**Background**

Sample laboratories fill, dose, weigh and empty cups at machines standing round one operator. The dust and the repetition make this work hard to staff. They need a floor-mounted six-axis industrial robot arm with a gripper for the cups. The maker is a gear and machine works. It cannot grind tooth flanks, and its milling machine places bores in large castings to 0.03 mm at best.

**Goals**

- Reach 1.45 m to the wrist centre, at stations all round, with no dead sector.
- Swing over its own top to stations at least 1.0 m behind its turning axis.
- Carry 10 kg, gripper included, with the centre of mass up to 75 mm ahead of the tool face and 50 mm beside its axis.
- Turn each of the first three axes at 160°/s or more, and each wrist axis at 350°/s or more.
- Take cups of 65 to 75 mm diameter and up to 1 kg, standing 200 mm inside openings 150 mm square.
- Return a cup to its place within ±0.5 mm.

**Constraints**

- 1,500 arms a year. Works cost, without the control cabinet, below €14,000.
- Mass up to 300 kg. Floor area up to 750 x 550 mm, fixed connectors included.
- The floor plate has three M16 bolts: two 420 mm apart, and one midway between them and 365 mm ahead. Guide sleeves of 25 mm diameter surround the rear two.
- Tool face to ISO 9409-1-40-4-M6.
- Protection IP54.
- The cabinet supplies 400 V servo power and 24 V. The 24 V stays live when drive power is cut. Air comes at 6 bar.
- Every axis must hold its load when power fails, and each must then be releasable by hand.
- The first three axes need mechanical limits.
- Position must survive a 12-month shutdown.

**Design reasoning**

## What the arm has to hold

The worst static case is the arm stretched level. The payload then hangs 1,440 mm from the shoulder axis: 10 kg x 9.81 x 1.44 = 141 N m. I estimate the lower arm at 19 kg, the elbow at 23 kg and the forearm with wrist at 10 kg. With them the shoulder holds about 470 N m. The elbow axis holds about 112 N m from payload and forearm. At the wrist, 10 kg acting 149 mm from the centre gives 14.6 N m.

One kilogram at the wrist centre costs the shoulder 12.8 N m, so weight matters most at the far end.

## An elbow that folds both ways

Links of 700 and 600 mm, with the shoulder 150 mm ahead of the turning axis, give 1,450 mm forward and 1,150 mm behind.

A parallel linkage could keep the elbow motor at the shoulder. It would save about 22 N m there (3.2 kg x 9.81 x 0.7 m). But to fold both ways and reach low on each side, the elbow has 310° of travel, and a simple linkage meets its dead centre long before that. I put the motor in the elbow. The lower arm stands on the robot's right, outside the frame, so it can lie back past the first motor.

## Gears the works can make

Bought precision reducers would be compact, but they would take a large share of the cost while the works' own hobbing machines stand ready. I choose two spur stages on each of axes 1 to 4.

For the shoulder, a 5.5 N m motor needs at least 470 / 5.5 = 85:1. Its 4,500 rpm allows at most 169:1 at 160°/s. Stages of 14:166 and 13:132 give 120.4:1. That is 662 N m before losses, rated at 620. Axis 1 uses the same gears. The elbow has 88:1 and a 2.4 N m motor, rated at 195 N m.

Placing a cup within ±0.5 mm rules out plain final pairs here. Play of 0.06 mm at the 132 mm pitch radius of axis 1 becomes 0.84 mm at a cup 1,843 mm away, most of the 1 mm allowed. At the 55 mm of axis 4, with the wrist bent, it becomes 0.43 mm at a cup 393 mm away. So the last pairs of axes 1 to 4 have teeth tapered by 3°. A spring slides the pinion in until both flanks bear, and 1.5 mm of travel takes up 0.079 mm of centre distance. The axial share of the tooth force is sin 20° x tan 3° = 0.018, low enough for friction to hold the pinion under load. On axis 4 both ball bearings slide with the pinion, and the sleeve is thickened over the spring.

At the 1,500 N m peak the final mesh carries 12.1 kN. The bearing nearer the pinion takes 57/81 of it, 8.5 kN, and the first pair adds about 0.7 kN. Its static rating is 14.3 kN.

These spur gears are 16MnCr5, hobbed and case-hardened. As the flanks can't be ground, wheels are hobbed thin by what the quench adds and quenched in a press. Their bores are then ground true to the teeth.

## Iron below, aluminium above

The frame is one ductile iron casting that serves as the gear case for axes 1 and 2. Separate gearboxes would add joints between the two axes. The frame's gear seats need 0.02 mm, closer than the mill holds, so they are milled with stock left on and finished by jig grinding. Round and diamond pins locate the lids.

The lower arm is also cored ductile iron, with 7 mm walls. Even the full 1,500 N m on its narrow shank, about 120 x 73 mm, gives only some 20 MPa. Stiffness decides the material: aluminium with the same walls would bend more than twice as far.

The elbow housing, sleeve and wrist housing are cast A356, to save weight where it costs most. The forearm tube stays in iron, because its neck is only 60 mm across and must pass the wrist drives. At 1,500 a year, castings with milled joints suit these hollow shapes without the cost of die-casting tools.

The 42CrMo4 axles are hollow, with bores of 76, 68 and 34 mm for the harness. The bores, and the screws round them, set the size of the taper roller bearings. On axis 1 these stand about 105 mm apart, but their load lines lean toward each other and meet the axis only about 70 mm apart. A tilting moment of 1,500 N m then loads each with about 21 kN, against 204 kN static for the smaller.

Twelve M10 screws hold the lower arm to its axle. At 70 N m each gives about 35 kN, and friction carries 0.15 x 12 x 35 kN x 0.044 m = 2.8 kN m.

## Wrist motors kept in the elbow

Two 60 mm motors side by side need 120 mm, more than the 102 mm height of the wrist's cheeks. They would also add about 17 N m at the shoulder. So motors 5 and 6 sit in the elbow. Belts of 18:72 teeth drive a 15 mm tube and an 8 mm rod inside it, and spur and bevel pairs in the wrist bring each axis to about 50:1. At the motor's peak the rod carries 11.6 N m, about 160 MPa at its pin hole.

The rod fills the middle of the forearm, so the gripper's air and valve lead leave the frame and run in a hose outside the arm.

## Limits beyond a full turn

Axis 1 turns 360°, which a fixed stop would prevent. A lever under the frame swings 33° each way and meets a pin in the base at 183°. The lever meets the 22 mm pin at a slant, so 1,500 N m loads it with about 8.7 kN and 540 MPa. A hit at full speed may bend it, so a hole below lets it be driven out. Axes 2, 3 and 5 end on replaceable rubber dampers.

## Reaching into the openings

A 28 mm aluminium tube carries a bought air gripper, so the cup sits 328 mm ahead of the tool face. Open, the fingers with their screws span 120 mm. The tallest fitting stands 61 mm from the axis. Rubber vee pads centre the cup. With 80 N a jaw and friction of 0.3 they hold 48 N, against 9.8 N for a 1 kg cup.

## Building and servicing it

The gear trains of axes 1 to 4 each enter their case in mesh, as one group, and a lid or plate closes it. The base is screwed to the first axle from below. The lower arm comes next, then the upper arm, built aside with its wrist. The harness is drawn in before the covers close. The elbow cover opens on the belts and on motors 3, 5 and 6. The turn-counter battery and the six brake-release buttons are on the base cover.

Axes 1 to 3 run in oil, axis 4 and the wrist in grease.

## Check against the brief

- **Reach:** met, 1,450 mm forward, 1,150 mm behind (1,000 needed) and ±180°.
- **Payload:** static load met. The shoulder needs about 470 of 620 N m, the elbow 112 of 195, axis 4 14.6 of 40, axis 5 about 17.5 of 28 with the reaction of axis 6, and axis 6 4.9 of 10. Acceleration and belt life are to be tested.
- **Speed:** met for each axis alone, with 180 to 185°/s on the first three and 385 to 460°/s at the wrist. Axes 4 to 6 at full speed together can ask about 6,650 rpm of motor 6, which is limited to 6,000, so the controller must slow them when they run together.
- **Cups and openings:** met. The pads suit about 63 to 80 mm. In a 150 mm opening the tallest fitting has 14 mm to spare, and at 200 mm depth the tool face stays 128 mm outside.
- **±0.5 mm:** to be tested, and the weakest point. The wrist gears have fixed centres. Play in axis 5 alone is ±0.3 mm at the cup. With the wrist bent, axis 4 moves the cup at right angles to that: up to ±0.26 mm with a plain last pair, about ±0.14 mm with the tapered one (±0.04 mm from its first pair and ±0.1 mm from the sliding fit of its bearings). In line with axis 5, the first pairs of axes 2 and 3 add ±0.13 mm at full stretch. That makes ±0.43 mm before the play of their bearings, so reversing loads could still exceed the target. That play must be added up before release; if the sum is over, the wrist gears need closer meshes and those bearings closer fits.
- **Cost:** not costed; it must be priced against the €14,000 before release. Own gears, shared shoulder gearing and plain castings serve it.
- **Mass:** specified at 251.5 kg. My piece-by-piece estimate is nearer 275 kg, so the first arm must be weighed. The estimate is only 8% below 300 kg, so the limit isn't shown to be met until the model's volumes are summed.
- **Floor area:** met, about 660 x 484 mm with the power connector, of 750 x 550 mm.
- **Floor plate and tool face:** met, with M16 holes 420 mm apart and 365 mm ahead, 25 mm sleeve seats, and four M6 threads on a 40 mm circle.
- **IP54:** to be tested. Lip seals, gaskets and sealant serve it. The base is open below, so a seal to the floor plate must still be added to the model.
- **Holding:** met. The shoulder brake holds 9 x 120.4 = 1,084 N m, the elbow's 282 N m and each wrist axis's at least 65 N m, against 470, 112 and at most 17.5 N m.
- **Release by hand:** met only while the 24 V is live. Each axis has its own button on the 24 V supply, which stays live when only drive power is cut. In a full mains failure the buttons need 24 V from outside. A charged 24 V battery of 5 Ah, plugged into the power socket in the locked-off cabinet's place, would feed them alone, but it isn't in the model yet and must be added. All six brakes together draw 3 A, so even half charged it would hold them open for 2.5 / 3 h = 50 minutes.
- **Mechanical limits:** fitted on all three axes. Whether a bent pin still stops axis 1 must be worked out from the arm's energy before release. Impact is to be tested.
- **Shutdown:** 7 Ah at an estimated 0.5 mA lasts 19 months. The current is to be tested.

The spring travel takes up 0.079 mm, and the expected errors of bores and gears are about 0.078 mm, too close to call covered. If every piece of axis 3 or 4 lay at its limit, it would fall short, so both need a longer slide or closer limits before release. The first lot must prove the run-out after hardening.

design.py (build123d, millimetres) builds the pieces and their assembly, and ends with product, the parts list, where each made piece names the folder of its shop programs. Its other words: bodies: what moves as one, the first standing still; joins: how the copies of a body hold; joints: a tree, each at 0 in the pose drawn; stops: copies that meet at the end of a range; couples: gears, screws, belts and cables; followers: pushed along until they touch; cables: drawn only; order: each copy with the way it comes from, and how far; show: about six seconds of the product at work; stands: false if it is held, hung or bolted down; mounted: what a wall, door or bench holds; pushed: stays until it is moved on; yearly: how many are made in a year; spec: the ratings, loads, sizes and flows of such a product; drives: what moves each axis; tools: tool points with their payload; tolerances: datums, sizes and fits that matter, by piece. Part 1 of 5:

FILE: design.py
"""Six-axis industrial robot, 1.45 m reach, 10 kg payload, with a sample gripper.

Each link is drawn about its own axis with X forward, Y to the robot's left and Z up.
"""
import functools
import math
from collections import defaultdict, namedtuple

from build123d import *


# ---------------------------------------------------------------- axes and pose
SHOULDER = (150, 486.5)
LOWER_ARM = 700
FOREARM = 600
FLANGE = 65
POSE = {"axis 1": 0, "axis 2": -21, "axis 3": 36, "axis 4": 0, "axis 5": -16, "axis 6": 0}
RANGE = {"axis 1": (-180, 180), "axis 2": (-90, 150), "axis 3": (-245, 65), "axis 4": (-200, 200), "axis 5": (-115, 115), "axis 6": (-400, 400)}
# The controller lets axis 2 pass 120 only while axis 1 is within 95 of the front; each range stands alone here
SPEED = {"axis 1": 180, "axis 2": 180, "axis 3": 185, "axis 4": 385, "axis 5": 400, "axis 6": 460}
CENTRE = (0, 0)


def polar(radius, angle, about=CENTRE):
    return (about[0] + radius * math.cos(math.radians(angle)), about[1] + radius * math.sin(math.radians(angle)))


def bolt_circle(diameter, count, start=0, about=CENTRE):
    return [polar(diameter / 2, start + 360 * k / count, about) for k in range(count)]


# ---------------------------------------------------------------- gearing: teeth and modules
class Stage(namedtuple("Stage", "module pinion wheel shift addendum taper face", defaults=(1, 0, 0))):
    """taper: degrees by which the pinion's teeth rise along Z, and the wheel's fall; face: the length of bevel teeth."""
    centres = property(lambda s: s.module * (s.pinion + s.wheel) / 2)
    ratio = property(lambda s: s.wheel / s.pinion)
    backlash = property(lambda s: 0 if s.taper else BEVEL_BACKLASH if s.face else BACKLASH)
    pinion_tip = property(lambda s: round(s.module * (s.pinion + 2 * s.addendum + 2 * s.shift), 2))
    wheel_tip = property(lambda s: round(s.module * (s.wheel + 2 * s.addendum - 2 * s.shift), 2))


# The last pairs of axes 1 to 4 have tapered teeth. A spring slides the pinion in until both flanks bear, so they have no play;
# its 1.5 of travel each way takes up 0.08 of centre distance.
TAPER, SLIDE_ROOM = 3, 2
MAIN_FIRST, MAIN_FINAL = Stage(1, 14, 166, 0.4), Stage(2, 13, 132, 0.6, 0.95, TAPER)
ELBOW_FIRST, ELBOW_FINAL = Stage(0.8, 13, 132, 0.4), Stage(1.5, 12, 104, 0.7, 0.92, -TAPER)
ROLL_FIRST, ROLL_FINAL = Stage(0.8, 13, 84, 0.4), Stage(1, 13, 110, 0.6, 0.95, -TAPER)
TILT_SPUR, TURN_SPUR = Stage(0.8, 20, 50, 0), Stage(0.8, 24, 46, 0)
CHEEK_BEVEL, HAND_BEVEL = Stage(1.5, 11, 55, 0.4, 0.9, face=10), Stage(2, 13, 17, 0.15, face=7)
PRESSURE_ANGLE = 20
BACKLASH, BEVEL_BACKLASH = 0.03, 0.02  # off each tooth; a spur pair on fixed centres runs free until these close by 0.08
# The flanks aren't ground. Wheels are hobbed thin by what the quench adds and are quenched in a press;
# then, held by their teeth, they have their bores ground true to these
BELT_PITCH, BELT_WIDTH, BELT_TEETH, BELT_CENTRES = 3, 9, 85, 53.69
SMALL_PULLEY, LARGE_PULLEY = 18, 72
PULLEY_BODY, PULLEY_LENGTH, PULLEY_SLIT, PULLEY_SCREW = 12, 20, 0.8, 16.4
Pulley = namedtuple("Pulley", "teeth bore hub screw length offset seat")  # the clamp screw: its size, and its distance from the axis and from the slit
PULLEYS = {"Motor pulley": Pulley(SMALL_PULLEY, 8, 20, 3, 10, 6.3, 4), "Tube pulley": Pulley(LARGE_PULLEY, 15, 34, 4, 12, 11.5, 5), "Rod pulley": Pulley(LARGE_PULLEY, 8, 26, 4, 12, 7.5, 5)}
SMALL_PITCH, LARGE_PITCH = (teeth * BELT_PITCH / (2 * math.pi) for teeth in (SMALL_PULLEY, LARGE_PULLEY))
BELT_LEAN = math.degrees(math.asin((LARGE_PITCH - SMALL_PITCH) / BELT_CENTRES))
BELT_RUN = BELT_CENTRES * math.cos(math.radians(BELT_LEAN))
DRIVE_TUBE, DRIVE_ROD, PULLEY_FLAT = 357, 414, 0.5
CIRCLIPS = {8: (7.6, 0.8, 1.5), 15: (14.3, 1, 2.2)}  # DIN 471: groove, thickness, breadth
TUBE_CLIPS, ROD_CLIP, ROD_PIN = (-13, -5, -301), -3, -13  # from the front ends; the tube's third clip keeps its rear bearing in the gear plate

SHAFT_1_TURN, SHAFT_2_TURN = 157, -74
SHAFT_1 = polar(MAIN_FINAL.centres, SHAFT_1_TURN)
MOTOR_1 = polar(MAIN_FIRST.centres, 245, SHAFT_1)
SHAFT_2 = polar(MAIN_FINAL.centres, SHAFT_2_TURN, SHOULDER)
MOTOR_2_TURN = -64
MOTOR_2 = polar(MAIN_FIRST.centres, MOTOR_2_TURN, SHAFT_2)
SHAFT_3 = polar(ELBOW_FINAL.centres, 180)
MOTOR_3 = polar(ELBOW_FIRST.centres, -83, SHAFT_3)
SHAFT_4_TURN = -109
SHAFT_4 = polar(ROLL_FINAL.centres, SHAFT_4_TURN)
MOTOR_4 = polar(ROLL_FIRST.centres, -18, SHAFT_4)
BELT_5_TURN, BELT_6_TURN = 76, -9
MOTOR_5, MOTOR_6 = polar(BELT_CENTRES, BELT_5_TURN), polar(BELT_CENTRES, BELT_6_TURN)
LAY_5, LAY_6 = (TILT_SPUR.centres, 0), (-TURN_SPUR.centres, 0)

# ---------------------------------------------------------------- bought units
Motor = namedtuple("Motor", "square corner flange body length cap pilot circle hole stub")
MAIN_MOTOR = Motor(102, 12, 12, 165, 202, 82, 95, 115, 9, 22)
MAIN_SOCKETS = (-115, -182)
SHANKS = {"Main": (12, 20, 4, 20, 10), "Small": (8, 16, 2.5, 14, 5.5)}  # motor pinions: shank, its depth, cross pin, its length and depth
MOTOR_SEALS = {22: (32, 7), 14: (24, 7)}  # oil seal on the shaft of motors 1 to 3: outside, width
ELBOW_MOTOR = Motor(80, 12, 10, 105, 135, 64, 70, 90, 6.6, 14)
WRIST_MOTOR = Motor(60, 8, 6, 88, 110, 52, 50, 70, 5.5, 14)
BEARINGS = {"32928": (140, 190, 32), "32922": (110, 150, 25), "32920": (100, 140, 25), "32914": (70, 100, 20), "32912": (60, 85, 17),
            "NJ203": (17, 40, 12), "NU203": (17, 40, 12), "NJ202": (15, 35, 11), "NU202": (15, 35, 11), "608": (8, 22, 7), "698": (8, 19, 6),
            "6000": (10, 26, 8), "6001": (12, 28, 8), "6807": (35, 47, 7), "6808": (40, 52, 7), "6902": (15, 28, 7), "6903": (17, 30, 7),
            "16003": (17, 35, 8), "2508": (25, 41, 8)}  # bore, outside, width
CAGE_ROOM = {"32928": 178, "32922": 141, "32920": 131, "32914": 93, "32912": 79}  # free diameter behind the cup
PITCHES = {3: 0.5, 4: 0.7, 5: 0.8, 6: 1, 8: 1.25, 10: 1.5, 12: 1.75, 16: 2}
HEADS = {3: (5.5, 2.5), 4: (7, 3), 5: (8.5, 4), 6: (10, 5), 8: (13, 6), 10: (16, 8)}  # ISO 4762 head and key
LEAD_IN = 0.5
DOWEL_PLAY, BORE_ZONE = 0.03, 0.02  # in the piece that comes off its dowels; position of jig-ground seats, and of seats and dowel holes in small pieces
BORED_ZONE, PILOT_ZONE = 0.035, 0.05  # position of the seats that the mill bores in the aluminium cases; of the dowel holes and motor pilots of axes 3 and 4
FAR_ZONE = 0.06  # position of the frame's motor pilots and of the dowel holes in it and its lids, which lie far from the jig-ground seats
MARK_WIDTH = 3.2  # of the synchronising notches, which face each other when an axis is at zero
STOCK, RIB = 3, 7  # on the machined faces of castings; the width of their outer ribs
GASKET, GASKET_SHEET = 1, 1.2  # as squeezed, as cut

# ---------------------------------------------------------------- base; outlines are circles (u, v, radius) joined by tangents
DECK = [(28, 0, 225), (-125, 202, 40), (-343, 175, 25), (-343, -175, 25), (-125, -202, 40)]
DECK_TOP, NECK_TOP, CONSOLE_TOP, BASE_WALL = 95, 130, 148, 15
SLOPE = 318  # the connector face, from the origin along its normal
FLOOR_BOLTS, FOOT_TOP = [(-125, 210), (-125, -210), (240, 0)], 40
GUIDE_SLEEVE, GUIDE_DEPTH = 25, 12  # seats for the foundation's two guide sleeves, round the rear bolts
BASE_BRACKETS, BASE_BRACKET_SEAT = [(-135, 29), (-135, -29)], 76  # power, signals
STOP_PIN, STOP_PIN_DEPTH = (198, 0), 36
STOP_PIVOT, STOP_LEVER, STOP_SWING, STOP_LEVEL = (-140, 0), 62, 33, 160  # the lever's swing ends axis 1 at 183 degrees each way
HATCH = (-235, 0)
HATCH_SCREWS = [(HATCH[0] + u, v) for u in (-59, 59) for v in (-124, 0, 124)]
CONNECTOR_MID = -156
CONNECTOR_SCREWS = [(u, CONNECTOR_MID + v) for u in (-117, 117) for v in (-27, 27)]
POWER_SOCKET, EARTH_SCREW, SIGNAL_SOCKET, AIR_INLET = ((u, CONNECTOR_MID) for u in (-46, 19, 47, 88))
AIR_TUBE, AIR_THREAD = 4, 12  # beside the valve lead it passes the small hose's bore of 9; M12 x 1 bulkhead union
POWER_SCREWS = [(u, v) for u in (-51.5, 51.5) for v in (-16, 16)]  # size 16 B bulkhead housing
SIGNAL_SCREWS = bolt_circle(40, 4, 45)
MEASURING_BOARD, MEASURING_SIZE = (HATCH[0], -57), (92, 110)
BRAKE_BOARD, BRAKE_SIZE = (HATCH[0], 77), (92, 70)
BOARD_THICKNESS, BOARD_CORNER, BOARD_MARGIN, BOARD_DROP = 1.6, 3, 5, 10
RESOLVER_PLUGS, LINK_PLUG, BATTERY_PLUG = [(36, 15 * k - 37.5) for k in range(6)], (-38, 0), (-12, -47)
BRAKE_PLUGS = [(14, 26), (14, -26)]
BUTTONS, BUTTON_SEAL = [(u, v) for u in (-33, -13) for v in (-18, 0, 18)], 1.6  # clear of the stop lever's sweep
GUARD, GUARD_SIZE, GUARD_SHEET, GUARD_WELL = (-24, 0), (46, 72), 5, 14  # the buttons end 3 below its top
BATTERY, BATTERY_SCREWS = (HATCH[0], 20), [(-38, 0), (38, 0)]

# ---------------------------------------------------------------- frame
FRAME_PARTING = -85
DRUM = [(0, 0, 158), (-30, 40, 123), (-140, 57, 106), (-220, FRAME_PARTING, 30), (0, 0, 158), (135, FRAME_PARTING, 25)]
DRUM_FACE, DRUM_TOP, MOTOR_1_FACE = 198, 277, 300
LID_1_RIM = 177  # under the lid; the screw heads lie in its notches
CASE = [(*SHOULDER, 162), (*SHAFT_2, 116)]
CASE_FACE, MOTOR_2_FACE, LID = -100, -21, 14
LID_2_TOP, LID_2_HUB = -118, -138
BOX = [(*SHOULDER, 88), (-67, 381, 30), (-77, 282, 20), (85, 282, 20), (165, 335, -60)]
BOX_FACE, BOX_WALL = 110, 15  # width
COVER = [(*SHOULDER, 84), (-67, 381, 26), (-77, 294, 16), (85, 294, 16), (165, 335, -64)]
COVER_SCREWS = [polar(77, a, SHOULDER) for a in (-40, 30, 100)] + [(13, 472), (-86, 378), (-84, 290), (5, 285), (92, 290), (106, 376)]
LIFTING_EYE, EYE_FACES = (-3, 598), (-97, -73)
GLANDS = [(-42, 381), (-16, 386), (-6, 328), (20, 331)]
POWER_GLANDS, SIGNAL_GLANDS = GLANDS[::2], GLANDS[1::2]
GLAND_PLATE = [(-22, 410, 10), (-62, 386, 10), (-2, 300, 10), (36, 324, 10)]
GLAND_SCREWS, GLAND_FACE = [(-24, 408), (-61, 387), (-1, 302), (38, 322)], -90
DAMPER_2_TURN = 240
DAMPER_2_OUTLINE, DAMPER_2_SCREWS = [(107, 0, 12), (128, -36, 12), (136, 0, 14), (128, 36, 12)], [(124, 0)]
DAMPER_2_SEAT, STOP_LUG, DAMPER_2_WALL = -123, 34, 6  # a rubber cap on an iron lug
EXTRA_STOP_SCREWS = [(u, v) for u in (-146, -114) for v in (-13, 13)]
AXLE_1_SCREWS, AXLE_2_SCREWS, AXLE_3_SCREWS = bolt_circle(108, 12), bolt_circle(88, 12, 15), bolt_circle(51, 8)
WHEEL_SCREWS, WHEEL_3_SCREWS, WHEEL_4_SCREWS = bolt_circle(150, 12), bolt_circle(90, 8), bolt_circle(47, 6)
DRUM_SCREWS = [polar(148, a) for a in (-110, -80, -50, -15, 20, 55, 90)] + [(-75, 150), (-160, 151), (-226, 100), (-238, 15), (-234, -95), (-140, -118)]
DRUM_DOWELS = [(138, -88), (-190, -104)]
CASE_SCREWS = [polar(150, a, SHOULDER) for a in (0, 38, 90, 140, 162, 211)] + [polar(104, a, SHAFT_2) for a in (-25, -48, -82, -123, -160)] + [(296, 395)]
CASE_DOWELS = [polar(150, 115, SHOULDER), polar(104, -3, SHAFT_2)]
OIL_1, OIL_2, OIL_3 = (-200, -66), polar(112, 14, SHOULDER), [(-125, 32), (-125, -32)]
FILL_1, VENT_1, DRAIN_2, DRAIN_2_SEAT = (-195, 64), SHAFT_1, (SHAFT_2[0], -60), 214
AIR_ROOM, AIR_CEILING, OIL_WAY = (-195, 56), 290, 230  # where the warm oil of axis 1 rises; the way that vents its upper bearing lies off the loaded side

# ---------------------------------------------------------------- lower arm: z, half width, inner y, outer y
ARM_ROWS = [(0, 79, -144, -212), (200, 75, -141, -210), (380, 68, -130, -202), (560, 60, -119, -192), (LOWER_ARM, 56, -116, -186)]
ARM_PARTING, ARM_WALL = -165, 7  # depth and wall
ARM_FACE_2, ARM_FACE_3, PILOT = -140, -112, 3
ARM_OUTER_2, ARM_OUTER_3 = -220, -193
END_CAP_SEAT, END_CAP_LEDGE = 12, 3  # depth of the seat, and the shoulder behind it
ELBOW = (0, LOWER_ARM)
ARM_CAP = (0, 374)
ARM_BUMP, CALIBRATION_SCREW = LOWER_ARM - 135, (-52, 196)
ARM_PADS = [(-38, 232, -137), (38, 232, -137), (-28, 545, -117), (28, 545, -117)]
BRACKET_SCREWS = [(-12, 0), (12, 0)]
BRACKET_SHEET, BRACKET_WIDTH, BRACKET_FOOT, BRACKET_HEIGHT, BRACKET_EYE, GROMMET = 2, 44, 20, 44, 24, 32
ARM_CLIPS = [((-19, 250), -207), ((-19, 520), -193.5)]
HOSE_GLAND = (170, 490)
FRAME_BRACKET = (55, 415)
LEAD_CLIP, LEAD_CLIP_SEAT = (194, -82), 214  # under the pad of motor 2, whose leads it holds above the stop pin

# ---------------------------------------------------------------- elbow; these outlines are corners (u, v, radius)
ELBOW_CORNERS = [(148, -135, 32), (148, 83, 20), (-20, 114, 800), (-143, 103, 14), (-212, -26, 175), (-114, -135, 20)]
ELBOW_FACE, ELBOW_WALL, LID_3_FACE, MOTOR_3_FACE = 67, 6, -84, -23
MOTOR_3_SHAFT = 17  # from the motor's face to its pinion
CASE_3 = [(0, 0, 100), (*SHAFT_3, 78), (*MOTOR_3, 32)]
CASE_3_SCREWS = [polar(91, a) for a in (-80, -35, 35, 65, 100)] + [(-85, 70), (-148, 32), (-150, -28), (-82, -80)]
CASE_3_DOWELS = [polar(91, -57), (-122, 59)]
GEAR_3_WALL, WHEEL_3_WALL = -42, -40.5  # the wall steps back where the intermediate wheel slides
SEAL_3, SEAL_3_SEAT, SEAL_3_BOSS = (40, 52, 5), -15.8, -14.3  # inner oil seal of axle 3, in an ISO 6194 seat with a shoulder
# End stop of axis 3: a rubber ring round a lug on the lid, and a lug on the arm. Inner and outer radius, half angle
LID_LUG, ARM_LUG, DAMPER_3_RING = (90, 113, 6.5), (90, 117, 7), (88, 120.5, 16)
DAMPER_3_SEAT, DAMPER_3_HEIGHT, DAMPER_3_SCREW = LID_3_FACE - LID - 1, 16, (80, 0)
ELBOW_CLIP, ELBOW_CLIP_SEAT = (90, 72), -64
REAR_BOSS, REAR_BOSS_SEAT = (-136, 78), -70
ELBOW_SCREWS = [(129, 48), (135, -35), (126, -114), (-3, -122), (-12, 90), (-160, -20), (-130, 88), (-108, -119)]
PANEL_CORNERS = [(128, -120, 14), (128, 56, 10), (-20, 76, 800), (-134, 78, 10), (-184, -22, 150), (-108, -120, 12)]
GASKET_WINDOW = [(126, -112, 24), (126, 56, 24), (-20, 85, 600), (-128, 80, 14), (-186, -26, 150), (-104, -112, 20)]
PANEL_TOP, STEP_TOP, BULGE_TOP, COVER_WALL = 102, 93, 122, 4.5  # heights
BULGE_FOOT = [(0, -123, 14), (0, 4, 14), (-167, 4, 14), (-159, -70, 140), (-110, -123, 14)]
BULGE_CROWN = [(-41, -115, 9), (-41, -22, 9), (-135, -22, 9), (-128, -76, 110), (-103, -115, 9)]
MOUNTS = [(95, 34), (35, 34), (65, -18)]
SERVICE_PLATE = [(-46, 40, 22), (-122, 40, 22)]
SERVICE_SCREWS = [(-81, 36), (-103, 36), (-98, 50)]
PLUG_BLOCK, PLUG_BLOCK_SEAT, PLUG_BLOCK_SCREWS = (-92, 42), -25, [(-28, 0), (28, 0)]
ELBOW_BRACKET, ELBOW_BRACKET_SEAT = (-58, 5), -11  # the trunks are tied to it, so that their plugs take none of the twist of axis 3
NOSE_CORNERS = [(66, -108, 30), (66, 75, 30), (0, 77, 300), (-66, 75, 30), (-66, -108, 30), (0, -110, 300)]
WINDOW_CORNERS = [(-42, 41, 8), (-42, -70, 20), (-20, -103, 10), (51, -103, 16), (51, 41, 6)]
PLATE_BACK, PLATE_FRONT, SLEEVE_END, WRIST_JOINT = 150, 173, 314, 470
NOSE_SCREWS = [(47, 52), (-47, 52), (60, -18), (-57, -32), (-46, -92)]
NOSE_DOWELS = [(0, 67), (58, -60)]
POSTS, POST = [(44, 34), (-29.5, 31), (-29.5, -31)], 55
MOTOR_PLATE_CORNERS = [(82, -38, 5), (82, 22, 5), (43, 81, 5), (-17, 81, 5), (-41, 36, 5), (-41, -38, 5)]
MOTOR_PLATE = 5
MARK = -56  # where the synchronising marks of axis 4 stand
TUBE_START = 187  # rear end of the forearm tube

# ---------------------------------------------------------------- wrist, from its centre: x, half width, half height, fullness
WRIST_BACK = WRIST_JOINT - FOREARM
WRIST_ROWS = [(WRIST_BACK - STOCK, 55, 55, 2), (-110, 54, 54, 2.05), (-80, 51, 51, 2.3), (-55, 48.5, 48.5, 2.8), (-30, 47, 48, 3.6), (-4, 46.5, 48, 4)]
CHEEK_RADIUS, CHEEK_INSIDE, CHEEK_FACE = 51, 27, 46
FORK_RELIEF, FORK_RELIEF_FLOOR = 36, 19  # the cheeks' milled faces run on above and below the lay shafts, where the hand swings back
WRIST_SCREWS, WRIST_DOWELS = [(29, 34), (-29, 34), (0, -44)], [(0, 44), (29, -36)]
CHEEK_SCREWS = bolt_circle(94, 8, 22.5)
CAP_SCREWS = [polar(47, a) for a in (90, 135, 225, 270, 315)]  # from inside the fork, clear of the hand and the lay shafts
CAP_BACK, CAP_FACE, CAP_SCREW_SEAT, CAP_SPIGOT, COVER_SPIGOT = 39.5, 43, 31.5, 87, 86
TILT_SIDE, TILT_FRONT = 26, 49.5
PIVOT_SCREWS, PIVOT_PIN = [polar(12.5, side * a) for side in (-1, 1) for a in (45, 90, 135)], (-12.5, 0)
INNER_BEARING, CHEEK_BOSS, WHEEL_FACE, OUTER_BEARING = 28.5, 35.5, 37, 42.5  # from the middle plane
WRIST_CLIP, WRIST_CLIP_SEAT = (-75, -20), -46
IDLER_KEY = 43
DAMPER_5_SEAT = -48
TILT_SCREWS = bolt_circle(52, 4, 45)
SPINDLE_SCREWS, SPINDLE_PIN, SPINDLE_END = bolt_circle(15, 3, 60), (8, 0), 44.8  # it ends short, so that the flange clamps the bearing
SPINDLE_NEEDLES, TILT_FLOOR = (10, 14, 12), 7  # the bearing behind the spindle's bevel, so that this lies between two
SPACER_SEAT = 87.5  # the shoulder under the collar of each lay shaft's spacer
RETAINER_SCREWS, TUBE_RETAINER_SCREWS = [(0, 14), (0, -14)], [(20, 0), (-20, 0)]
TOOL_SCREWS, TOOL_PIN = bolt_circle(40, 4, 45), (0, 20)  # ISO 9409-1-40-4-M6

# ---------------------------------------------------------------- gripper, from the wrist centre
TOOL_TUBE, TOOL_TUBE_WALL, TUBE_FLANGE, GRIPPER_BACK = 28, 4, 12, 272
TOOL_TUBE_LENGTH = GRIPPER_BACK - FLANGE - 2 * TUBE_FLANGE
TOOL_CLIP, VALVE_AT, VALVE_FLAT, VALVE_SCREWS, AIR_PORTS = 160, 222, 0.8, (-10, 10), (-22, 22)
JAW_INSIDE, JAW_STROKE, FINGER_START, FINGER = 40, 10, 306, 100
JAW_RODS = [(13, 8), (-4.2, 8)]  # piston rod and rack
FINGER_SCREWS, PAD_SCREWS, PAD = (6, 16), (80, 94), (28, 20, 12)
PAD_SKIRT, PAD_VEE, PAD_SLEEVE, PAD_LEAN = 4, 1.5, 3, 0.7


# ================================================================ features
# A face is named by the way it looks ("+Z", "-Y", ...) and its level; spots on it are (x, y), (x, z) or (y, z). S is the base's slope.
DIAGONAL = math.sqrt(0.5)
WAYS = {"X": ((0, 1, 0), (0, 0, 1), (1, 0, 0)), "Y": ((1, 0, 0), (0, 0, 1), (0, 1, 0)), "Z": ((1, 0, 0), (0, 1, 0), (0, 0, 1)),
        "S": ((0, 1, 0), (DIAGONAL, 0, DIAGONAL), (-DIAGONAL, 0, DIAGONAL))}
FEATURES = []


class H7(float):
    """A diameter that fits: bored, reamed, finish-turned or ground."""


def journal(d):
    """A shaft under a bearing: k5, or m6 under a taper roller cone."""
    return H7(d + (0.03 if d > 50 else 0.008))


def housed(d):
    """A bore round a bearing: K6, or N7 round a taper roller cup."""
    return H7(d - (0.03 if d > 80 else 0.008))


def gripped(d, in_aluminium=False):
    """A bore round the outer ring of an NU bearing (C3 play), which its fit alone holds: P6, or R6 in aluminium, which grows more when warm."""
    return H7(d - (0.04 if in_aluminium else 0.03))


def floating(d):
    """A bore in which a spring pushes a bearing along: G6."""
    return H7(d + 0.02)


def spigot(d):
    return H7(d - 0.08)


def press(d):
    return H7(d + 0.02)


def shrunk(d):
    """A seat on which a heated wheel carries its peak torque by friction."""
    return H7(d + 0.03)


def slip(d):
    return H7(d - 0.03)


def machined(make):
    """Builds a piece once and keeps the list of its machined features as make.features."""
    @functools.cache
    def built():
        FEATURES.clear()
        shape = make()
        built.features = list(FEATURES)
        return shape
    return built


def sign(way):
    return -1 if way[0] == "-" else 1


def normal(way):
    return Vector(WAYS[way[-1]][2]) * sign(way)


def point(way, spot, level):
    u, v, w = map(Vector, WAYS[way[-1]])
    return u * spot[0] + v * spot[1] + w * level


def seat(way, spot, level, turn=0):
    return Plane(point(way, spot, level), x_dir=point(way, polar(1, turn), 0), z_dir=normal(way)).location


def shifted(spots, by, turn=0):
    return [polar(math.hypot(u, v), math.degrees(math.atan2(v, u)) + turn, by) for u, v in spots]


def rounded(corners):
    """The circles that round the corners (u, v, radius) of an anticlockwise polygon."""
    circles = []
    for before, (u, v, r), after in zip(corners[-1:] + corners[:-1], corners, corners[1:] + corners[:1]):
        a, b = (Vector(p[0] - u, p[1] - v).normalized() for p in (before, after))
        centre = Vector(u, v) + (a + b) * (r / abs(a.cross(b).Z))
        circles.append((centre.X, centre.Y, math.copysign(r, b.cross(a).Z)))
    return circles


def oblong(width, height, radius, about=CENTRE, turn=0):
    u, v = width / 2 - radius, height / 2 - radius
    return [(*p, radius) for p in shifted([(u, -v), (u, v), (-u, v), (-u, -v)], about, turn)]


def sector(inner, outer, half_angle, radius, about=CENTRE, turn=0):
    """The corners of a stop whose two faces point at the axis."""
    return [(*polar(r, turn + side * half_angle, about), radius) for r, side in ((inner, -1), (outer, -1), (outer, 1), (inner, 1))]


def arcs(circles, inset=0):
    """Start, middle, end and radius of each arc of the outline that runs anticlockwise round the circles."""
    leave = [math.degrees(math.atan2(b[1] - a[1], b[0] - a[0]) - math.acos((a[2] - b[2]) / math.dist(a[:2], b[:2])))
             for a, b in zip(circles, circles[1:] + circles[:1])]
    found = []
    for circle, start, end in zip(circles, leave[-1:] + leave[:-1], leave):
        sweep, r = (end - start) % 360 if circle[2] > 0 else -((start - end) % 360), circle[2] - inset
        found.append((*(polar(r, start + sweep * k / 2, circle) for k in range(3)), r))
    return found


def outline(way, circles, level, inset=0):
    if len(circles) == 1:
        return Wire.make_circle(circles[0][2] - inset, Plane(seat(way, circles[0], level)))
    bends = [[point(way, p, level) for p in arc[:3]] for arc in arcs(circles, inset)]
    return Wire([edge for a, b in zip(bends, bends[1:] + bends[:1]) for edge in (Edge.make_three_point_arc(*a), Edge.make_line(a[2], b[0]))])


def prism(way, circles, start, end, inset=0):
    return Solid.extrude(Face(outline(way, circles, start, inset)), point(way, CENTRE, end - start))


def crowned(way, sections, edge=0):
    """A solid through sections (circles, level, inset), the edge of the last one rounded."""
    solid = Solid.make_loft([outline(way, *section) for section in sections], ruled=True)
    w, top = Vector(WAYS[way[-1]][2]), sections[-1][1]
    rim = [e for e in solid.edges() if abs((e @ 0.5).dot(w) - top) < 1e-4]
    return solid.fillet(edge, rim) if edge else solid


def mound(way, circles, start, end, draft=2, edge=0, inset=0):
    """An outline raised with draft."""
    return crowned(way, [(circles, start, inset), (circles, end, inset + abs(end - start) * math.tan(math.radians(draft)))], edge)


def rib(way, about, turn, radii, start, end):
    return mound(way, [(*polar(r, turn, about), RIB / 2) for r in radii], start, end, 8, 1.5)


def blend(part, way, level, radius):
    """Fillets the roots of the bosses that stand on the flat face at this level."""
    floors = [f for f in part.faces().filter_by(GeomType.PLANE) if abs(f.center().dot(normal(way)) - sign(way) * level) < 1e-4]
    fillet([e for f in floors for root in f.inner_wires() for e in root.edges()], radius)


def wedge(way, low, high, reach, taper):
    """Seen along the way: two faces that lean together by taper on each side of the parting."""
    return slab(way, [(low + taper, -reach), (high - taper, -reach), (high, 0), (high - taper, reach), (low + taper, reach), (low, 0)], -400, 400)


def slab(way, corners, start, end):
    return Solid.extrude(Face(Wire.make_polygon([point(way, p, start) for p in corners])), point(way, CENTRE, end - start))


def half_section(profile):
    points = [p for p, q in zip(profile, profile[1:] + profile[:1]) if math.dist(p, q) > 1e-6]
    return Face(Wire.make_polygon([(r, 0, z) for r, z in points]))


def spun(profile):
    return Solid.revolve(half_section(profile), 360, Axis.Z)


def stepped(steps, outward, lead=LEAD_IN):
    """Points (r, z) of [start, (d, end) or (d, d at the end, end), ...], each standing corner chamfered."""
    z, points = steps[0], []
    for k, step in enumerate(steps[1:], 1):
        ends = ((step[0] / 2, z, 1, steps[k - 1][-2] / 2 if k > 1 else None), (step[-2] / 2, step[-1], -1, steps[k + 1][0] / 2 if k + 1 < len(steps) else None))
        for r, at, along, beside in ends:
            stands = len(step) == 2 and step[-1] - z > 3 * LEAD_IN and (beside is None or (r - beside) * outward > 1.9 * LEAD_IN)
            points += [(r - outward * lead, at), (r, at + along * lead)][::along] if stands else [(r, at)]
        z = step[-1]
    return points


def turned(outer, inner=None):
    """The turned body about Z, from its outside and its bore."""
    FEATURES.append(dict(kind="turn", outer=outer, inner=inner))
    revolve(half_section([(0, outer[0]), *stepped(outer, 1), (0, outer[-1][-1])]), Axis.Z)
    if inner:
        revolve(half_section([(0, inner[0]), *stepped(inner, -1), (0, inner[-1][-1])]), Axis.Z, mode=Mode.SUBTRACT)


def sunk(way, level, spots, profile):
    with Locations(*[seat(way, spot, level) for spot in spots]):
        add(spun(profile), mode=Mode.SUBTRACT)


def faced(way, level, circles, stock=STOCK + 1):
    """A joint face that the face mill can run off on all sides."""
    FEATURES.append(dict(kind="face", way=way, level=level, circles=circles, stock=stock))
    extrude(Face(outline(way, circles, level)), amount=stock, dir=normal(way), mode=Mode.SUBTRACT)


def pocket(way, level, circles, floor):
    FEATURES.append(dict(kind="pocket", way=way, level=level, circles=circles, floor=floor))
    extrude(Face(outline(way, circles, floor)), amount=abs(level - floor), dir=normal(way), mode=Mode.SUBTRACT)


def notches(way, level, spots, edge, radius, floor):
    """Seats for screw heads, open toward the nearest edge."""
    for spot in spots:
        here = point("Z", spot, 0)
        out = (outline("Z", edge, 0).closest_points(here)[0] - here).normalized() * 16 + here
        pocket(way, level, [(*spot, radius), (out.X, out.Y, radius + 2)], floor)


def bored(way, level, spots, *steps):
    """Steps (diameter, level of its floor); each fit has a lead-in."""
    FEATURES.append(dict(kind="bore", way=way, level=level, spots=spots, steps=steps))
    z, profile = 0, [(0, 0)]
    for d, floor in steps:
        profile += [(d / 2 + LEAD_IN, z), (d / 2, z - LEAD_IN)] if isinstance(d, H7) else [(d / 2, z)]
        z = -abs(floor - level)
        profile.append((d / 2, z))
    sunk(way, level, spots, profile + [(0, z)])


def ring_groove(way, level, inner, outer, floor):
    FEATURES.append(dict(kind="groove", way=way, level=level, inner=inner, outer=outer, floor=floor))
    sunk(way, level, [CENTRE], [(inner / 2, 0), (outer / 2, 0), (outer / 2, -abs(floor - level)), (inner / 2, -abs(floor - level))])


def sync_mark(way, level, start, turn, length, floor):
    pocket(way, level, [(*start, MARK_WIDTH / 2), (*polar(length, turn, start), MARK_WIDTH / 2)], floor)


def drill_point(d, depth):
    return [(d / 2, -depth), (0, -depth - d / 2 * math.tan(math.radians(20)))]


def before_reaming(d):
    return round(d - (0.2 if d <= 13 else 0.5), 1)


def drilled(way, level, spots, d, depth, sink=0):
    """Plain holes, reamed if they fit; sink is the diameter of a 90 degree countersink."""
    sink = sink or (d + 0.6 if isinstance(d, H7) else 0)
    FEATURES.append(dict(kind="hole", way=way, level=level, spots=spots, d=d, depth=depth, sink=sink))
    mouth = [(sink / 2, 0), (d / 2, (d - sink) / 2)] if sink else [(d / 2, 0)]
    foot = [(d / 2, -depth), (before_reaming(d) / 2, -depth), *drill_point(before_reaming(d), depth + 1)] if isinstance(d, H7) else drill_point(d, depth)
    sunk(way, level, spots, [(0, 0), *mouth, *foot])


def tapped(way, level, spots, d, depth, pitch=None):
    pitch = pitch or PITCHES[d]
    core, deep = round(d - pitch + 0.01, 1), depth + 2.5 * pitch
    FEATURES.append(dict(kind="thread", way=way, level=level, spots=spots, d=d, depth=depth, pitch=pitch, core=core, deep=deep))
    sunk(way, level, spots, [(0, 0), (d / 2, 0), (d / 2, -depth), (core / 2, -depth), *drill_point(core, deep)])


def keyseat(d, width, start, end):
    """DIN 6885 seat on the +X side of a shaft about Z."""
    pocket("+X", d / 2 + 0.1, [(0, start + width / 2, width / 2), (0, end - width / 2, width / 2)], d / 2 - 0.6 * width)


def keyway(d, width, start, end):
    top = d / 2 + 0.4 * width + 0.2
    FEATURES.append(dict(kind="keyway", width=width, to=top, start=start, end=end))
    add(slab("Z", [(0, -width / 2), (top, -width / 2), (top, width / 2), (0, width / 2)], start, end), mode=Mode.SUBTRACT)


def flat(way, d, depth, start, end):
    """A driving flat on a shaft about Z."""
    pocket(way, sign(way) * (d / 2 + 0.1), oblong(d + 8, end - start, 2.5, (0, (start + end) / 2)), sign(way) * (d / 2 - depth))


def half_tooth(stage, teeth, shift, radius):
    """Half the angle of an involute tooth at this radius, in radians."""
    alpha = math.radians(PRESSURE_ANGLE)
    a = math.acos(min(stage.module * teeth / 2 * math.cos(alpha) / radius, 1))
    return (math.pi / 2 + 2 * shift * math.tan(alpha) - stage.backlash / stage.module) / teeth + math.tan(alpha) - alpha - math.tan(a) + a


def toothed(stage, teeth, shift, top, level):
    """The outline of all teeth out to the radius top, one on +X."""
    pitch = stage.module * teeth / 2
    base, root = pitch * math.cos(math.radians(PRESSURE_ANGLE)), pitch - stage.module * (1.25 - shift)
    low, step, edges = max(base, root + 0.1 * (teeth <= 18)), 2 * math.pi / teeth, []
    radii = [low + (top - low) * f for f in ((0, 0.4, 1) if teeth > 18 else (0, 0.12, 0.35, 0.65, 1))]

    def flank(k, side, r):
        return (*polar(r, math.degrees(k * step + side * half_tooth(stage, teeth, shift, r))), level)

    for k in range(teeth):
        rise, fall = ([flank(k, side, r) for r in radii][::-side] for side in (-1, 1))
        edges += [Edge.make_line(flank(k, -1, root), rise[0])] if low > root else []
        edges += [Edge.make_three_point_arc(*rise[n:n + 3]) for n in range(0, len(rise) - 1, 2)] + [Edge.make_line(rise[-1], fall[0])]
        edges += [Edge.make_three_point_arc(*fall[n:n + 3]) for n in range(0, len(fall) - 1, 2)]
        edges += [Edge.make_line(fall[-1], flank(k, 1, root))] if low > root else []
        edges.append(Edge.make_line(flank(k, 1, root), flank(k + 1, -1, root)))
    return Wire(edges)


def tips(stage, which, start, end, land=0):
    """Tip diameters by level. They follow half the teeth's taper, up to a land at the thick end by which a wheel is chucked."""
    side, tip = (1, stage.pinion_tip) if which == "pinion" else (-1, stage.wheel_tip)
    slope = side * math.tan(math.radians(stage.taper))
    knee = end - land if slope > 0 else start + land
    return {z: round(tip + min(slope * z, slope * knee) - slope * (start + end) / 2, 2) for z in sorted({start, knee, end})}


def tapered_blank(*teeth):
    levels = list(tips(*teeth).items())
    return [(before, d, z) for (_, before), (z, d) in zip(levels, levels[1:])]


def hobbed(stage, which, start, end, land=0):
    """Spur teeth about Z in place of the blank's rim; tapered ones have the stage's shift at their middle."""
    (teeth, side), tip = (stage.pinion, 1) if which == "pinion" else (stage.wheel, -1), tips(stage, which, start, end, land)
    middle, rise = (start + end) / 2, side * math.tan(math.radians(stage.taper)) / stage.module
    shifts = {z: side * stage.shift + rise * (z - middle) for z in tip}
    FEATURES.append(dict(kind="teeth", stage=stage, teeth=teeth, shift=side * stage.shift, rise=rise, start=start, middle=middle, end=end))
    rim = stage.module * (teeth / 2 - 1.3 + min(shifts.values()))
    revolve(half_section([(rim, start), (rim + 9, start), (rim + 9, end), (rim, end)]), Axis.Z, mode=Mode.SUBTRACT)
    crowns = [toothed(stage, teeth, shift, tip[z] / 2, z) for z, shift in shifts.items()]
    if stage.taper:
        add(Solid.make_loft(crowns, ruled=True) - prism("Z", disc(CENTRE, 2 * rim), start, end))
    else:
        extrude(Face(crowns[0], [outline("Z", disc(CENTRE, 2 * rim), start)]), amount=end - start, dir=(0, 0, 1))


def bevel_sizes(stage, which):
    """Teeth, shift, pitch cone angle and cone length of a straight bevel gear for shafts at 90 degrees, its apex at the origin."""
    teeth, mate, shift = (stage.pinion, stage.wheel, stage.shift) if which == "pinion" else (stage.wheel, stage.pinion, -stage.shift)
    return teeth, shift, math.atan2(teeth, mate), stage.module * math.hypot(teeth, mate) / 2


def tip_cone(stage, which):
    """The start and first step of a bevel gear's blank."""
    _, shift, cone, length = bevel_sizes(stage, which)
    height, toe = stage.module * (stage.addendum + shift), 1 - stage.face / length
    d, z = 2 * (length * math.sin(cone) + height * math.cos(cone)), length * math.cos(cone) - height * math.sin(cone)
    return round(toe * z, 1), (round(toe * d, 1), round(d, 1), round(z, 1))


def bevel_teeth(stage, which, run_in=1.5, run_out=1.5):
    """Cuts the gaps, which run toward the apex; one tooth stands on +X."""
    teeth, shift, cone, length = bevel_sizes(stage, which)
    pitch, virtual = length * math.tan(cone), teeth / math.cos(cone)
    base, root, top = pitch * math.cos(math.radians(PRESSURE_ANGLE)), pitch - stage.module * (1.25 - shift), pitch + stage.module * (stage.addendum + 0.08 + shift)
    line, up, low = Vector(math.sin(cone), 0, math.cos(cone)), Vector(math.cos(cone), 0, -math.sin(cone)), max(base, root)

    def flank(r):
        """Across the gap and above the pitch line, at the heel."""
        p = (line * length + up * (r - pitch)).rotate(Axis.Z, math.degrees((math.pi - virtual * half_tooth(stage, virtual, shift, min(r, top))) / teeth))
        return p.Y * length / p.dot(line), p.dot(up) * length / p.dot(line)

    foot, curve, mouth = flank(root), [flank(low + (top - low) * f) for f in (0, 0.12, 0.35, 0.65, 1)], flank(top + 0.5)
    ends = (1 - (stage.face + run_in) / length, 1 + run_out / length)
    FEATURES.append(dict(kind="bevel", module=stage.module, teeth=teeth, cone=cone, length=length, ends=ends, flank=[flank(root + (top - root) * k / 40) for k in range(41)]))

    def section(scale):
        left, right = ([(line * length + up * v + Vector(0, side * u, 0)) * scale for u, v in (foot, *curve, mouth)] for side in (-1, 1))
        edges = [Edge.make_line(left[0], right[0]), Edge.make_line(left[-1], right[-1])]
        for p in (left, right):
            edges += [Edge.make_three_point_arc(*p[1:4]), Edge.make_three_point_arc(*p[3:6]), Edge.make_line(*p[5:])] + ([Edge.make_line(*p[:2])] if base > root else [])
        return Wire.combine(edges)[0]

    with PolarLocations(0, teeth, 180 / teeth):
        add(Solid.make_loft([section(scale) for scale in ends], ruled=True), clean=False, mode=Mode.SUBTRACT)


def cut_sheet(thickness, circles, *openings):
    """A flat blank on Z = 0 with its openings."""
    FEATURES.append(dict(kind="sheet", thickness=thickness, circles=circles, openings=openings))
    extrude(Face(outline("Z", circles, 0), [outline("Z", hole, 0) for hole in openings]), amount=thickness, dir=(0, 0, 1))


def holes(spots, d):
    return [[(*spot, d / 2)] for spot in spots]


def disc(spot, d):
    return [(*spot, d / 2)]


def motor_screws(motor, spot, turn=0):
    return bolt_circle(motor.circle, 4, 45 + turn, spot)


def board_screws(size, about=CENTRE):
    return [circle[:2] for circle in oblong(*size, BOARD_MARGIN, about)]


# ================================================================ castings: the skin as cast, the rooms that cores leave, then the machining
def bolt_notches(grow=0):
    """The notches in the base's skirt in which the floor bolts stand."""
    outlines = [oblong(76, 130, 18, (u, v + math.copysign(33, v))) if v else oblong(130, 64, 26, (u + 35, 0)) for u, v in FLOOR_BOLTS]
    return [mound("Z", notch, 160, FOOT_TOP + STOCK - grow, 2, 6, -4 - grow) for notch in outlines]


def behind_slope(level):
    return prism("S", oblong(700, 500, 10, (0, CONNECTOR_MID)), level, level + 200)


@functools.cache
def base_skin():
    with BuildPart() as skin:
        add(mound("Z", DECK, -STOCK, DECK_TOP, 5, 12))
        add(mound("Z", oblong(200, 370, 24, (-262, 0)), 10, 135, 3, 10))  # wings beside the console
        add(slab("Y", [(-400, 25), (-358, 27), (-352, 46), (-250, 148), (-400, 148)], -260, 260), mode=Mode.SUBTRACT)
        add(mound("Z", oblong(214, 290, 20, (-265, 0)), -STOCK, CONSOLE_TOP + STOCK, 2, 3) - behind_slope(SLOPE + STOCK))
        add(bolt_notches(), mode=Mode.SUBTRACT)
        add(mound("Z", oblong(70, 56, 16, (243, 0)), -STOCK, FOOT_TOP + 2, 3, 4))  # front foot
        add(spun([(0, 90), (122, 90), (117, 104), (86, NECK_TOP), (85, NECK_TOP + STOCK), (0, NECK_TOP + STOCK)]))
        blend(skin, "+Z", DECK_TOP, 8)
        add(mound("Z", disc(STOP_PIN, 44), 30, DECK_TOP + 8, 2, 2))
        add(mound("Z", oblong(20, 50, 6, (0, 103)), 90, NECK_TOP + 2, 2, 1))  # carries the synchronising mark
    return skin.part


@functools.cache
def base_rooms():
    with BuildPart() as room:
        add(mound("Z", DECK, -STOCK, DECK_TOP - BASE_WALL, 4, 0, BASE_WALL + 1) - behind_slope(262))
        add(mound("Z", oblong(182, 258, 16, (-265, 0)), -STOCK, CONSOLE_TOP - BASE_WALL, 2, 6) - behind_slope(SLOPE - BASE_WALL - 3))
        add(bolt_notches(BASE_WALL), mode=Mode.SUBTRACT)
        add([mound("Z", disc(spot, 70), FOOT_TOP, -STOCK - 1) for spot in FLOOR_BOLTS], mode=Mode.SUBTRACT)
        add(mound("Z", disc(STOP_PIN, 50), DECK_TOP, 50, 2, 6), mode=Mode.SUBTRACT)
        add([mound("Z", oblong(30, 46, 8, spot), DECK_TOP, BASE_BRACKET_SEAT - 2, 2, 2) for spot in BASE_BRACKETS], mode=Mode.SUBTRACT)
        add([mound("Z", oblong(190, 16, 5, polar(190, a), a), DECK_TOP, 20, 1.5) for a in (35, 80, 145, -35, -80, -145)], mode=Mode.SUBTRACT)  # ribs
        add(spun([(0, 70), (96, 70), (72, 102), (35, 102), (35, NECK_TOP + STOCK), (0, NECK_TOP + STOCK)]))
        add(prism("Z", oblong(102, 232, 8, HATCH), 120, CONSOLE_TOP + STOCK))
        add(prism("S", oblong(208, 50, 8, (0, CONNECTOR_MID)), SLOPE - 30, SLOPE + STOCK))
    return [room.part]


@machined
def make_base():
    with BuildPart() as base:
        add(base_skin())
        add(base_rooms(), mode=Mode.SUBTRACT)
        faced("-Z", 0, oblong(700, 520, 10, (-45, 0)))
        bored("-Z", 100, [CENTRE], (130, 105))
        bored("-Z", 0, FLOOR_BOLTS[:2], (H7(GUIDE_SLEEVE), GUIDE_DEPTH))
        bored("-Z", BASE_BRACKET_SEAT - STOCK, BASE_BRACKETS, (56, BASE_BRACKET_SEAT))
        tapped("-Z", BASE_BRACKET_SEAT, [screw for spot in BASE_BRACKETS for screw in shifted(BRACKET_SCREWS, spot, 90)], 6, 10)
        faced("+Z", CONSOLE_TOP, oblong(190, 310, 10, HATCH))
        faced("+Z", NECK_TOP, [(0, 0, 95), (0, 115, 25)])
        sync_mark("+Z", NECK_TOP, (0, 112), 90, 18, NECK_TOP - 1.5)
        bored("+Z", NECK_TOP, [CENTRE], (H7(136), NECK_TOP - PILOT), (76, 100))
        drilled("+Z", NECK_TOP - PILOT, AXLE_1_SCREWS, 11, 26)
        bored("+Z", FOOT_TOP + 4, FLOOR_BOLTS, (36, FOOT_TOP))
        drilled("-Z", 0, FLOOR_BOLTS, 18, FOOT_TOP + 4)  # M16 floor bolts
        bored("+Z", DECK_TOP + 9, [STOP_PIN], (46, DECK_TOP + 5), (H7(22), DECK_TOP + 5 - STOP_PIN_DEPTH))
        drilled("+Z", DECK_TOP + 5 - STOP_PIN_DEPTH, [STOP_PIN], 11, 17)  # to drive a bent pin out
        tapped("+Z", CONSOLE_TOP, HATCH_SCREWS, 5, 10)
        faced("+S", SLOPE, oblong(310, 130, 10, (0, CONNECTOR_MID)))
        tapped("+S", SLOPE, CONNECTOR_SCREWS, 5, 10)
    return base.part


@functools.cache
def gear_case_skin():
    with BuildPart() as case:
        add(mound("Y", CASE, FRAME_PARTING, -20, 1.5, 40))
        add(mound("Y", CASE, FRAME_PARTING, CASE_FACE - STOCK, 1.5))
        add(mound("Y", disc(SHOULDER, 206), -30, -10, 4, 6))  # the wall steps out round the axle's flange
        add(mound("Y", disc(SHOULDER, 172), -30, 22, 4, 6))
        add(mound("Y", disc(SHAFT_2, 62), -30, -9, 6, 5))
    return case.part


@functools.cache
def frame_skin():
    eye = [(*LIFTING_EYE, 38), (22, 528, 28), (80, 600, 38)]
    with BuildPart() as skin:
        add(mound("Z", DRUM, DRUM_FACE - 10, DRUM_TOP + 2, 0, 16))
        add(slab("X", [(-170, DRUM_FACE - 3.8), (FRAME_PARTING, DRUM_FACE - 5.6), (170, DRUM_FACE - 1), (170, DRUM_TOP - 5), (FRAME_PARTING, DRUM_TOP), (-170, DRUM_TOP - 2)], -300, 200), mode=Mode.INTERSECT)
        add(mound("Y", CASE, CASE_FACE - STOCK, -170, -3, 0, -5), mode=Mode.SUBTRACT)  # room for the lid
        add(gear_case_skin())
        for circles, left, right, draft, edge in ((BOX, BOX_FACE + STOCK, GLAND_FACE - 2, 1.1, 3), (disc(MOTOR_2, 147), MOTOR_2_FACE + STOCK, -97, 1.5, 4),
                                                  (eye, *EYE_FACES[::-1], 3, 4), (oblong(156, 52, 12, (-165, MOTOR_1_FACE - 20)), 96, -94, 1.1, 5)):
            add(mound("Y", circles, FRAME_PARTING, left, draft, edge) + mound("Y", circles, FRAME_PARTING, right, draft, edge))
        mark = [(62, 640, 11), (70, 612, 14), (110, 624, 14)]  # lug for the calibration tool
        add(mound("Y", mark, FRAME_PARTING, -60, 3, 4) + mound("Y", mark, FRAME_PARTING, -95, 3, 4))
    return skin.part

@functools.cache
def frame_rooms():
    oil_way = [(*MOTOR_1, 9), (*polar(86, OIL_WAY), 9)]
    with BuildPart() as first:
        add(mound("Z", [(0, 0, 138), (*SHAFT_1, 90), (-200, -66, 22)], DRUM_FACE - 10, 258, 0, 4))
        add(prism("Z", disc(MOTOR_1, 76), 250, 310))
        add([mound("Z", room, 250, AIR_CEILING, 0, 3) for room in (disc(AIR_ROOM, 56), [(*MOTOR_1, 15), (*AIR_ROOM, 15)], oil_way)])
        add(spun([(0, 250), (67, 250), (67, 285), (49, 285), (49, 308), (0, 308)]))
    with BuildPart() as second:
        add(mound("Y", [(*SHOULDER, 138), (*SHAFT_2, 89)], CASE_FACE - STOCK, -31, 0, 4))
        add(seat("+Y", SHOULDER, 0) * spun([(0, -40), (67, -40), (67, 3), (49, 3), (49, 26), (0, 26)]))
        add([mound("Y", [(*spot, 13), (*polar(30, MOTOR_2_TURN, spot), 15)], -29, -47, 2, 3)
             for spot in motor_screws(MAIN_MOTOR, MOTOR_2, MOTOR_2_TURN)[1:3]], mode=Mode.SUBTRACT)  # bosses keep motor 2's threads blind
    with BuildPart() as box:
        add(prism("Y", COVER, -77, BOX_FACE + STOCK, BOX_WALL - 1))
        add(gear_case_skin(), mode=Mode.SUBTRACT)
        add([mound("Z", disc(CENTRE, 156), 280, 304, 5, 4), mound("Z", oil_way, 280, AIR_CEILING + 8, 5, 4, -10)], mode=Mode.SUBTRACT)
        add(mound("Y", disc(FRAME_BRACKET, 62), -80, -5, 2, 3), mode=Mode.SUBTRACT)
    return [first.part, second.part, box.part]


@machined
def make_frame():
    with BuildPart() as frame:
        add(frame_skin())
        for room in frame_rooms():
            add(room, mode=Mode.SUBTRACT)
        # axis 1
        faced("-Z", DRUM_FACE, oblong(620, 360, 10, (30, 0)), 8)
        bored("-Z", 258, [CENTRE], (housed(140), 288), (CAGE_ROOM["32920"], 292), (H7(120), 300), (104, 305))
        pocket("-Z", 258, [(*polar(r, OIL_WAY), 5.5) for r in (66, 80)], AIR_CEILING + 1)  # past the cup
        bored("-Z", 258, [SHAFT_1], (floating(40), 284))
        tapped("-Z", DRUM_FACE, DRUM_SCREWS, 8, 15)
        drilled("-Z", DRUM_FACE, DRUM_DOWELS, H7(8 + DOWEL_PLAY), 13)
        bored("+Z", MOTOR_1_FACE + 7, [MOTOR_1], (138, MOTOR_1_FACE), (H7(MAIN_MOTOR.pilot), MOTOR_1_FACE - 4))
        tapped("+Z", MOTOR_1_FACE, motor_screws(MAIN_MOTOR, MOTOR_1), 8, 16)
        bored("+Z", MOTOR_1_FACE + 7, [FILL_1, VENT_1], (20, MOTOR_1_FACE))
        tapped("+Z", MOTOR_1_FACE, [FILL_1, VENT_1], 10, 12.5, 1)
        drilled("+Z", MOTOR_1_FACE, [VENT_1], 9, 18)
        # axis 2
        pocket("-Y", CASE_FACE - 4, [(u, v, r + 2) for u, v, r in CASE], CASE_FACE)
        bored("-Y", -31, [SHOULDER], (178, -20), (housed(140), 6), (CAGE_ROOM["32920"], 10), (H7(120), 18), (104, 23))
        bored("-Y", -31, [SHAFT_2], (gripped(40), -19), (30, -17))
        bored("-Y", CASE_FACE, [MOTOR_2], (26, -60))
        tapped("-Y", CASE_FACE, CASE_SCREWS, 8, 15)
        drilled("-Y", CASE_FACE, CASE_DOWELS, H7(8 + DOWEL_PLAY), 13)
        bored("-Z", DRUM_FACE, [DRAIN_2], (17, DRAIN_2_SEAT))
        tapped("-Z", DRAIN_2_SEAT, [DRAIN_2], 10, 10, 1)
        drilled("-Z", DRAIN_2_SEAT, [DRAIN_2], 9, 47)
        pocket("-Z", DRUM_FACE, oblong(40, 18, 7, (LEAD_CLIP[0] - 9, LEAD_CLIP[1])), LEAD_CLIP_SEAT)
        tapped("-Z", LEAD_CLIP_SEAT, [LEAD_CLIP], 5, 11.5)
        bored("-Y", -98, [LIFTING_EYE], (44, -72))
        pocket("-Y", GLAND_FACE - STOCK, [(u, v, r + 1) for u, v, r in GLAND_PLATE], GLAND_FACE)
        pocket("-Y", GLAND_FACE, [(*GLANDS[k], 10) for k in (1, 0, 2, 3)], GLAND_FACE + 14)  # the leads pass with their plugs on
        tapped("-Y", GLAND_FACE, GLAND_SCREWS, 5, 15)
        faced("+Y", BOX_FACE, oblong(360, 330, 10, (70, DRUM_TOP + 163)))
        tapped("+Y", BOX_FACE, COVER_SCREWS, 6, 12)
        pocket("+Y", MOTOR_2_FACE + 4, oblong(108, 108, 14, MOTOR_2, MOTOR_2_TURN), MOTOR_2_FACE)
        bored("+Y", MOTOR_2_FACE, [MOTOR_2], (H7(MAIN_MOTOR.pilot), MOTOR_2_FACE - 4), (25, -61))
        tapped("+Y", MOTOR_2_FACE, motor_screws(MAIN_MOTOR, MOTOR_2, MOTOR_2_TURN), 8, 16)
        bored("+Y", -4, [FRAME_BRACKET], (62, -8))
        tapped("+Y", -8, shifted(BRACKET_SCREWS, FRAME_BRACKET), 6, 10)
    return frame.part


@functools.cache
def lid_1_skin():
    with BuildPart() as skin:
        add(mound("Z", DRUM, DRUM_FACE + STOCK, DRUM_FACE - LID, 2, 2))
        add(mound("Z", disc(CENTRE, 220), DRUM_FACE - 5, 134, 2, 3))
        blend(skin, "-Z", DRUM_FACE - LID, 5)
        add(mound("Z", DRUM, DRUM_FACE - 10, LID_1_RIM, 3, 2, 1) - mound("Z", DRUM, LID_1_RIM - 1, DRUM_FACE - 9, 10, 0, 15))
        add(mound("Z", disc(SHAFT_1, 62), DRUM_FACE - 5, 176, 6, 4))
        add(mound("Z", oblong(20, 30, 6, (0, 104)), DRUM_FACE - 5, 135, 2, 2))  # carries the synchronising mark
        add(mound("Z", oblong(110, 116, 16, polar(17, 0, STOP_PIVOT)), DRUM_FACE - 5, STOP_LEVEL, 3, 2))  # its cheeks back the stop lever
    return skin.part


@functools.cache
def lid_1_rooms():
    return [spun([(0, 134), (69, 134), (71, 156), (91, 156), (92, DRUM_FACE + STOCK), (0, DRUM_FACE + STOCK)])]


@machined
def make_gear_lid_1():
    with BuildPart() as lid:
        add(lid_1_skin())
        add(lid_1_rooms(), mode=Mode.SUBTRACT)
        faced("+Z", DRUM_FACE, [(u, v, r + 5) for u, v, r in DRUM])
        bored("+Z", DRUM_FACE, [CENTRE], (193, 185), (housed(190), 153), (CAGE_ROOM["32928"], 147), (H7(160), 137), (144, 133))
        bored("+Z", DRUM_FACE, [SHAFT_1], (gripped(40), 186), (30, 184))
        drilled("+Z", DRUM_FACE, DRUM_SCREWS, 9, LID + 1)
        drilled("+Z", DRUM_FACE, DRUM_DOWELS, H7(8), 11)
        drilled("+Z", DRUM_FACE, DRUM_DOWELS, 5, DRUM_FACE - LID_1_RIM + 1)  # to drive the pins out
        notches("-Z", LID_1_RIM, DRUM_SCREWS, DRUM, 9.5, DRUM_FACE - LID + 1.5)
        bored("-Z", DRUM_FACE - LID, [OIL_1], (15, DRUM_FACE - LID + 1.5))
        tapped("+Z", DRUM_FACE, [OIL_1], 10, LID + 3, 1)
        pocket("-Z", STOP_LEVEL - 1, [(*STOP_PIVOT, 12.3)] + [(*polar(STOP_LEVER - 10, 180 + side * STOP_SWING, STOP_PIVOT), 12) for side in (-1, 1)], STOP_LEVEL + 12.5)
        bored("-Z", STOP_LEVEL + 12.5, [STOP_PIVOT], (10, STOP_LEVEL + 16))
        tapped("-Z", STOP_LEVEL + 16, [STOP_PIVOT], 8, 15)
        sync_mark("-Z", 134, (0, 116), 90, 5, 140)
    return lid.part


def stop_lug():
    return mound("Z", DAMPER_2_OUTLINE, 0, STOP_LUG, 2, 2, DAMPER_2_WALL)


@functools.cache
def lid_2_skin():
    with BuildPart() as skin:
        add(mound("Y", CASE, CASE_FACE + STOCK, LID_2_TOP, 2, 5))
        add(mound("Y", disc(SHOULDER, 180), -110, LID_2_HUB, 3, 4))
        blend(skin, "-Y", LID_2_TOP, 3)
        add(mound("Y", [(*SHAFT_2, 47), (SHAFT_2[0], 440, 47)], -110, -126, 8, 5))
        add(mound("Y", oblong(68, 102, 16, polar(120, DAMPER_2_TURN, SHOULDER), DAMPER_2_TURN), -110, DAMPER_2_SEAT, 6, 2))  # damper pad
        add(seat("-Y", SHOULDER, DAMPER_2_SEAT, DAMPER_2_TURN) * stop_lug())
        add(mound("Y", oblong(78, 54, 8, polar(117, 180, SHOULDER)), -110, -124, 6, 2))  # pad for an extra stop
        add(mound("Y", [(*OIL_2, 19), (*SHOULDER, 19)], -110, -123, 6, 2))
        add([rib("Y", SHAFT_2, turn, (38, 106), -116, -121) for turn in (0, 215)])
    return skin.part


@functools.cache
def lid_2_rooms():
    return [seat("+Y", SHOULDER, 0) * spun([(0, LID_2_HUB), (54, LID_2_HUB), (55, -122), (71, -122), (72, CASE_FACE + STOCK), (0, CASE_FACE + STOCK)])]


@machined
def make_gear_lid_2():
    with BuildPart() as lid:
        add(lid_2_skin())
        add(lid_2_rooms(), mode=Mode.SUBTRACT)
        faced("+Y", CASE_FACE, [(u, v, r + 5) for u, v, r in CASE])
        bored("+Y", CASE_FACE, [SHOULDER], (housed(150), -125), (CAGE_ROOM["32922"], -130), (H7(130), -139))
        bored("+Y", CASE_FACE, [SHAFT_2], (floating(40), -117))
        drilled("+Y", CASE_FACE, CASE_SCREWS, 9, 19)
        tapped("+Y", CASE_FACE, [OIL_2], 10, 16, 1)
        drilled("+Y", CASE_FACE, CASE_DOWELS, H7(8), 13)
        bored("-Y", -125, CASE_SCREWS + [OIL_2], (28, -113))
        tapped("-Y", DAMPER_2_SEAT - STOP_LUG, shifted(DAMPER_2_SCREWS, SHOULDER, DAMPER_2_TURN), 6, 14)
        tapped("-Y", -124, shifted(EXTRA_STOP_SCREWS, SHOULDER), 8, 14)
        drilled("-Y", -126, [SHAFT_2], 6.8, 1)
        sync_mark("-Y", -139, polar(86, 0, SHOULDER), 0, 6, -131)
    return lid.part


@functools.cache
def frame_cover_skin():
    return mound("Y", COVER, BOX_FACE + GASKET - 2, BOX_FACE + 16, 3, 5)


@functools.cache
def frame_cover_rooms():
    with BuildPart() as room:
        add(mound("Y", COVER, BOX_FACE + GASKET - 2, BOX_FACE + 9, 3, 3, 9))
        add([mound("Y", disc(spot, 27), BOX_FACE + 10, BOX_FACE - 2, 20) for spot in COVER_SCREWS], mode=Mode.SUBTRACT)
    return [room.part]
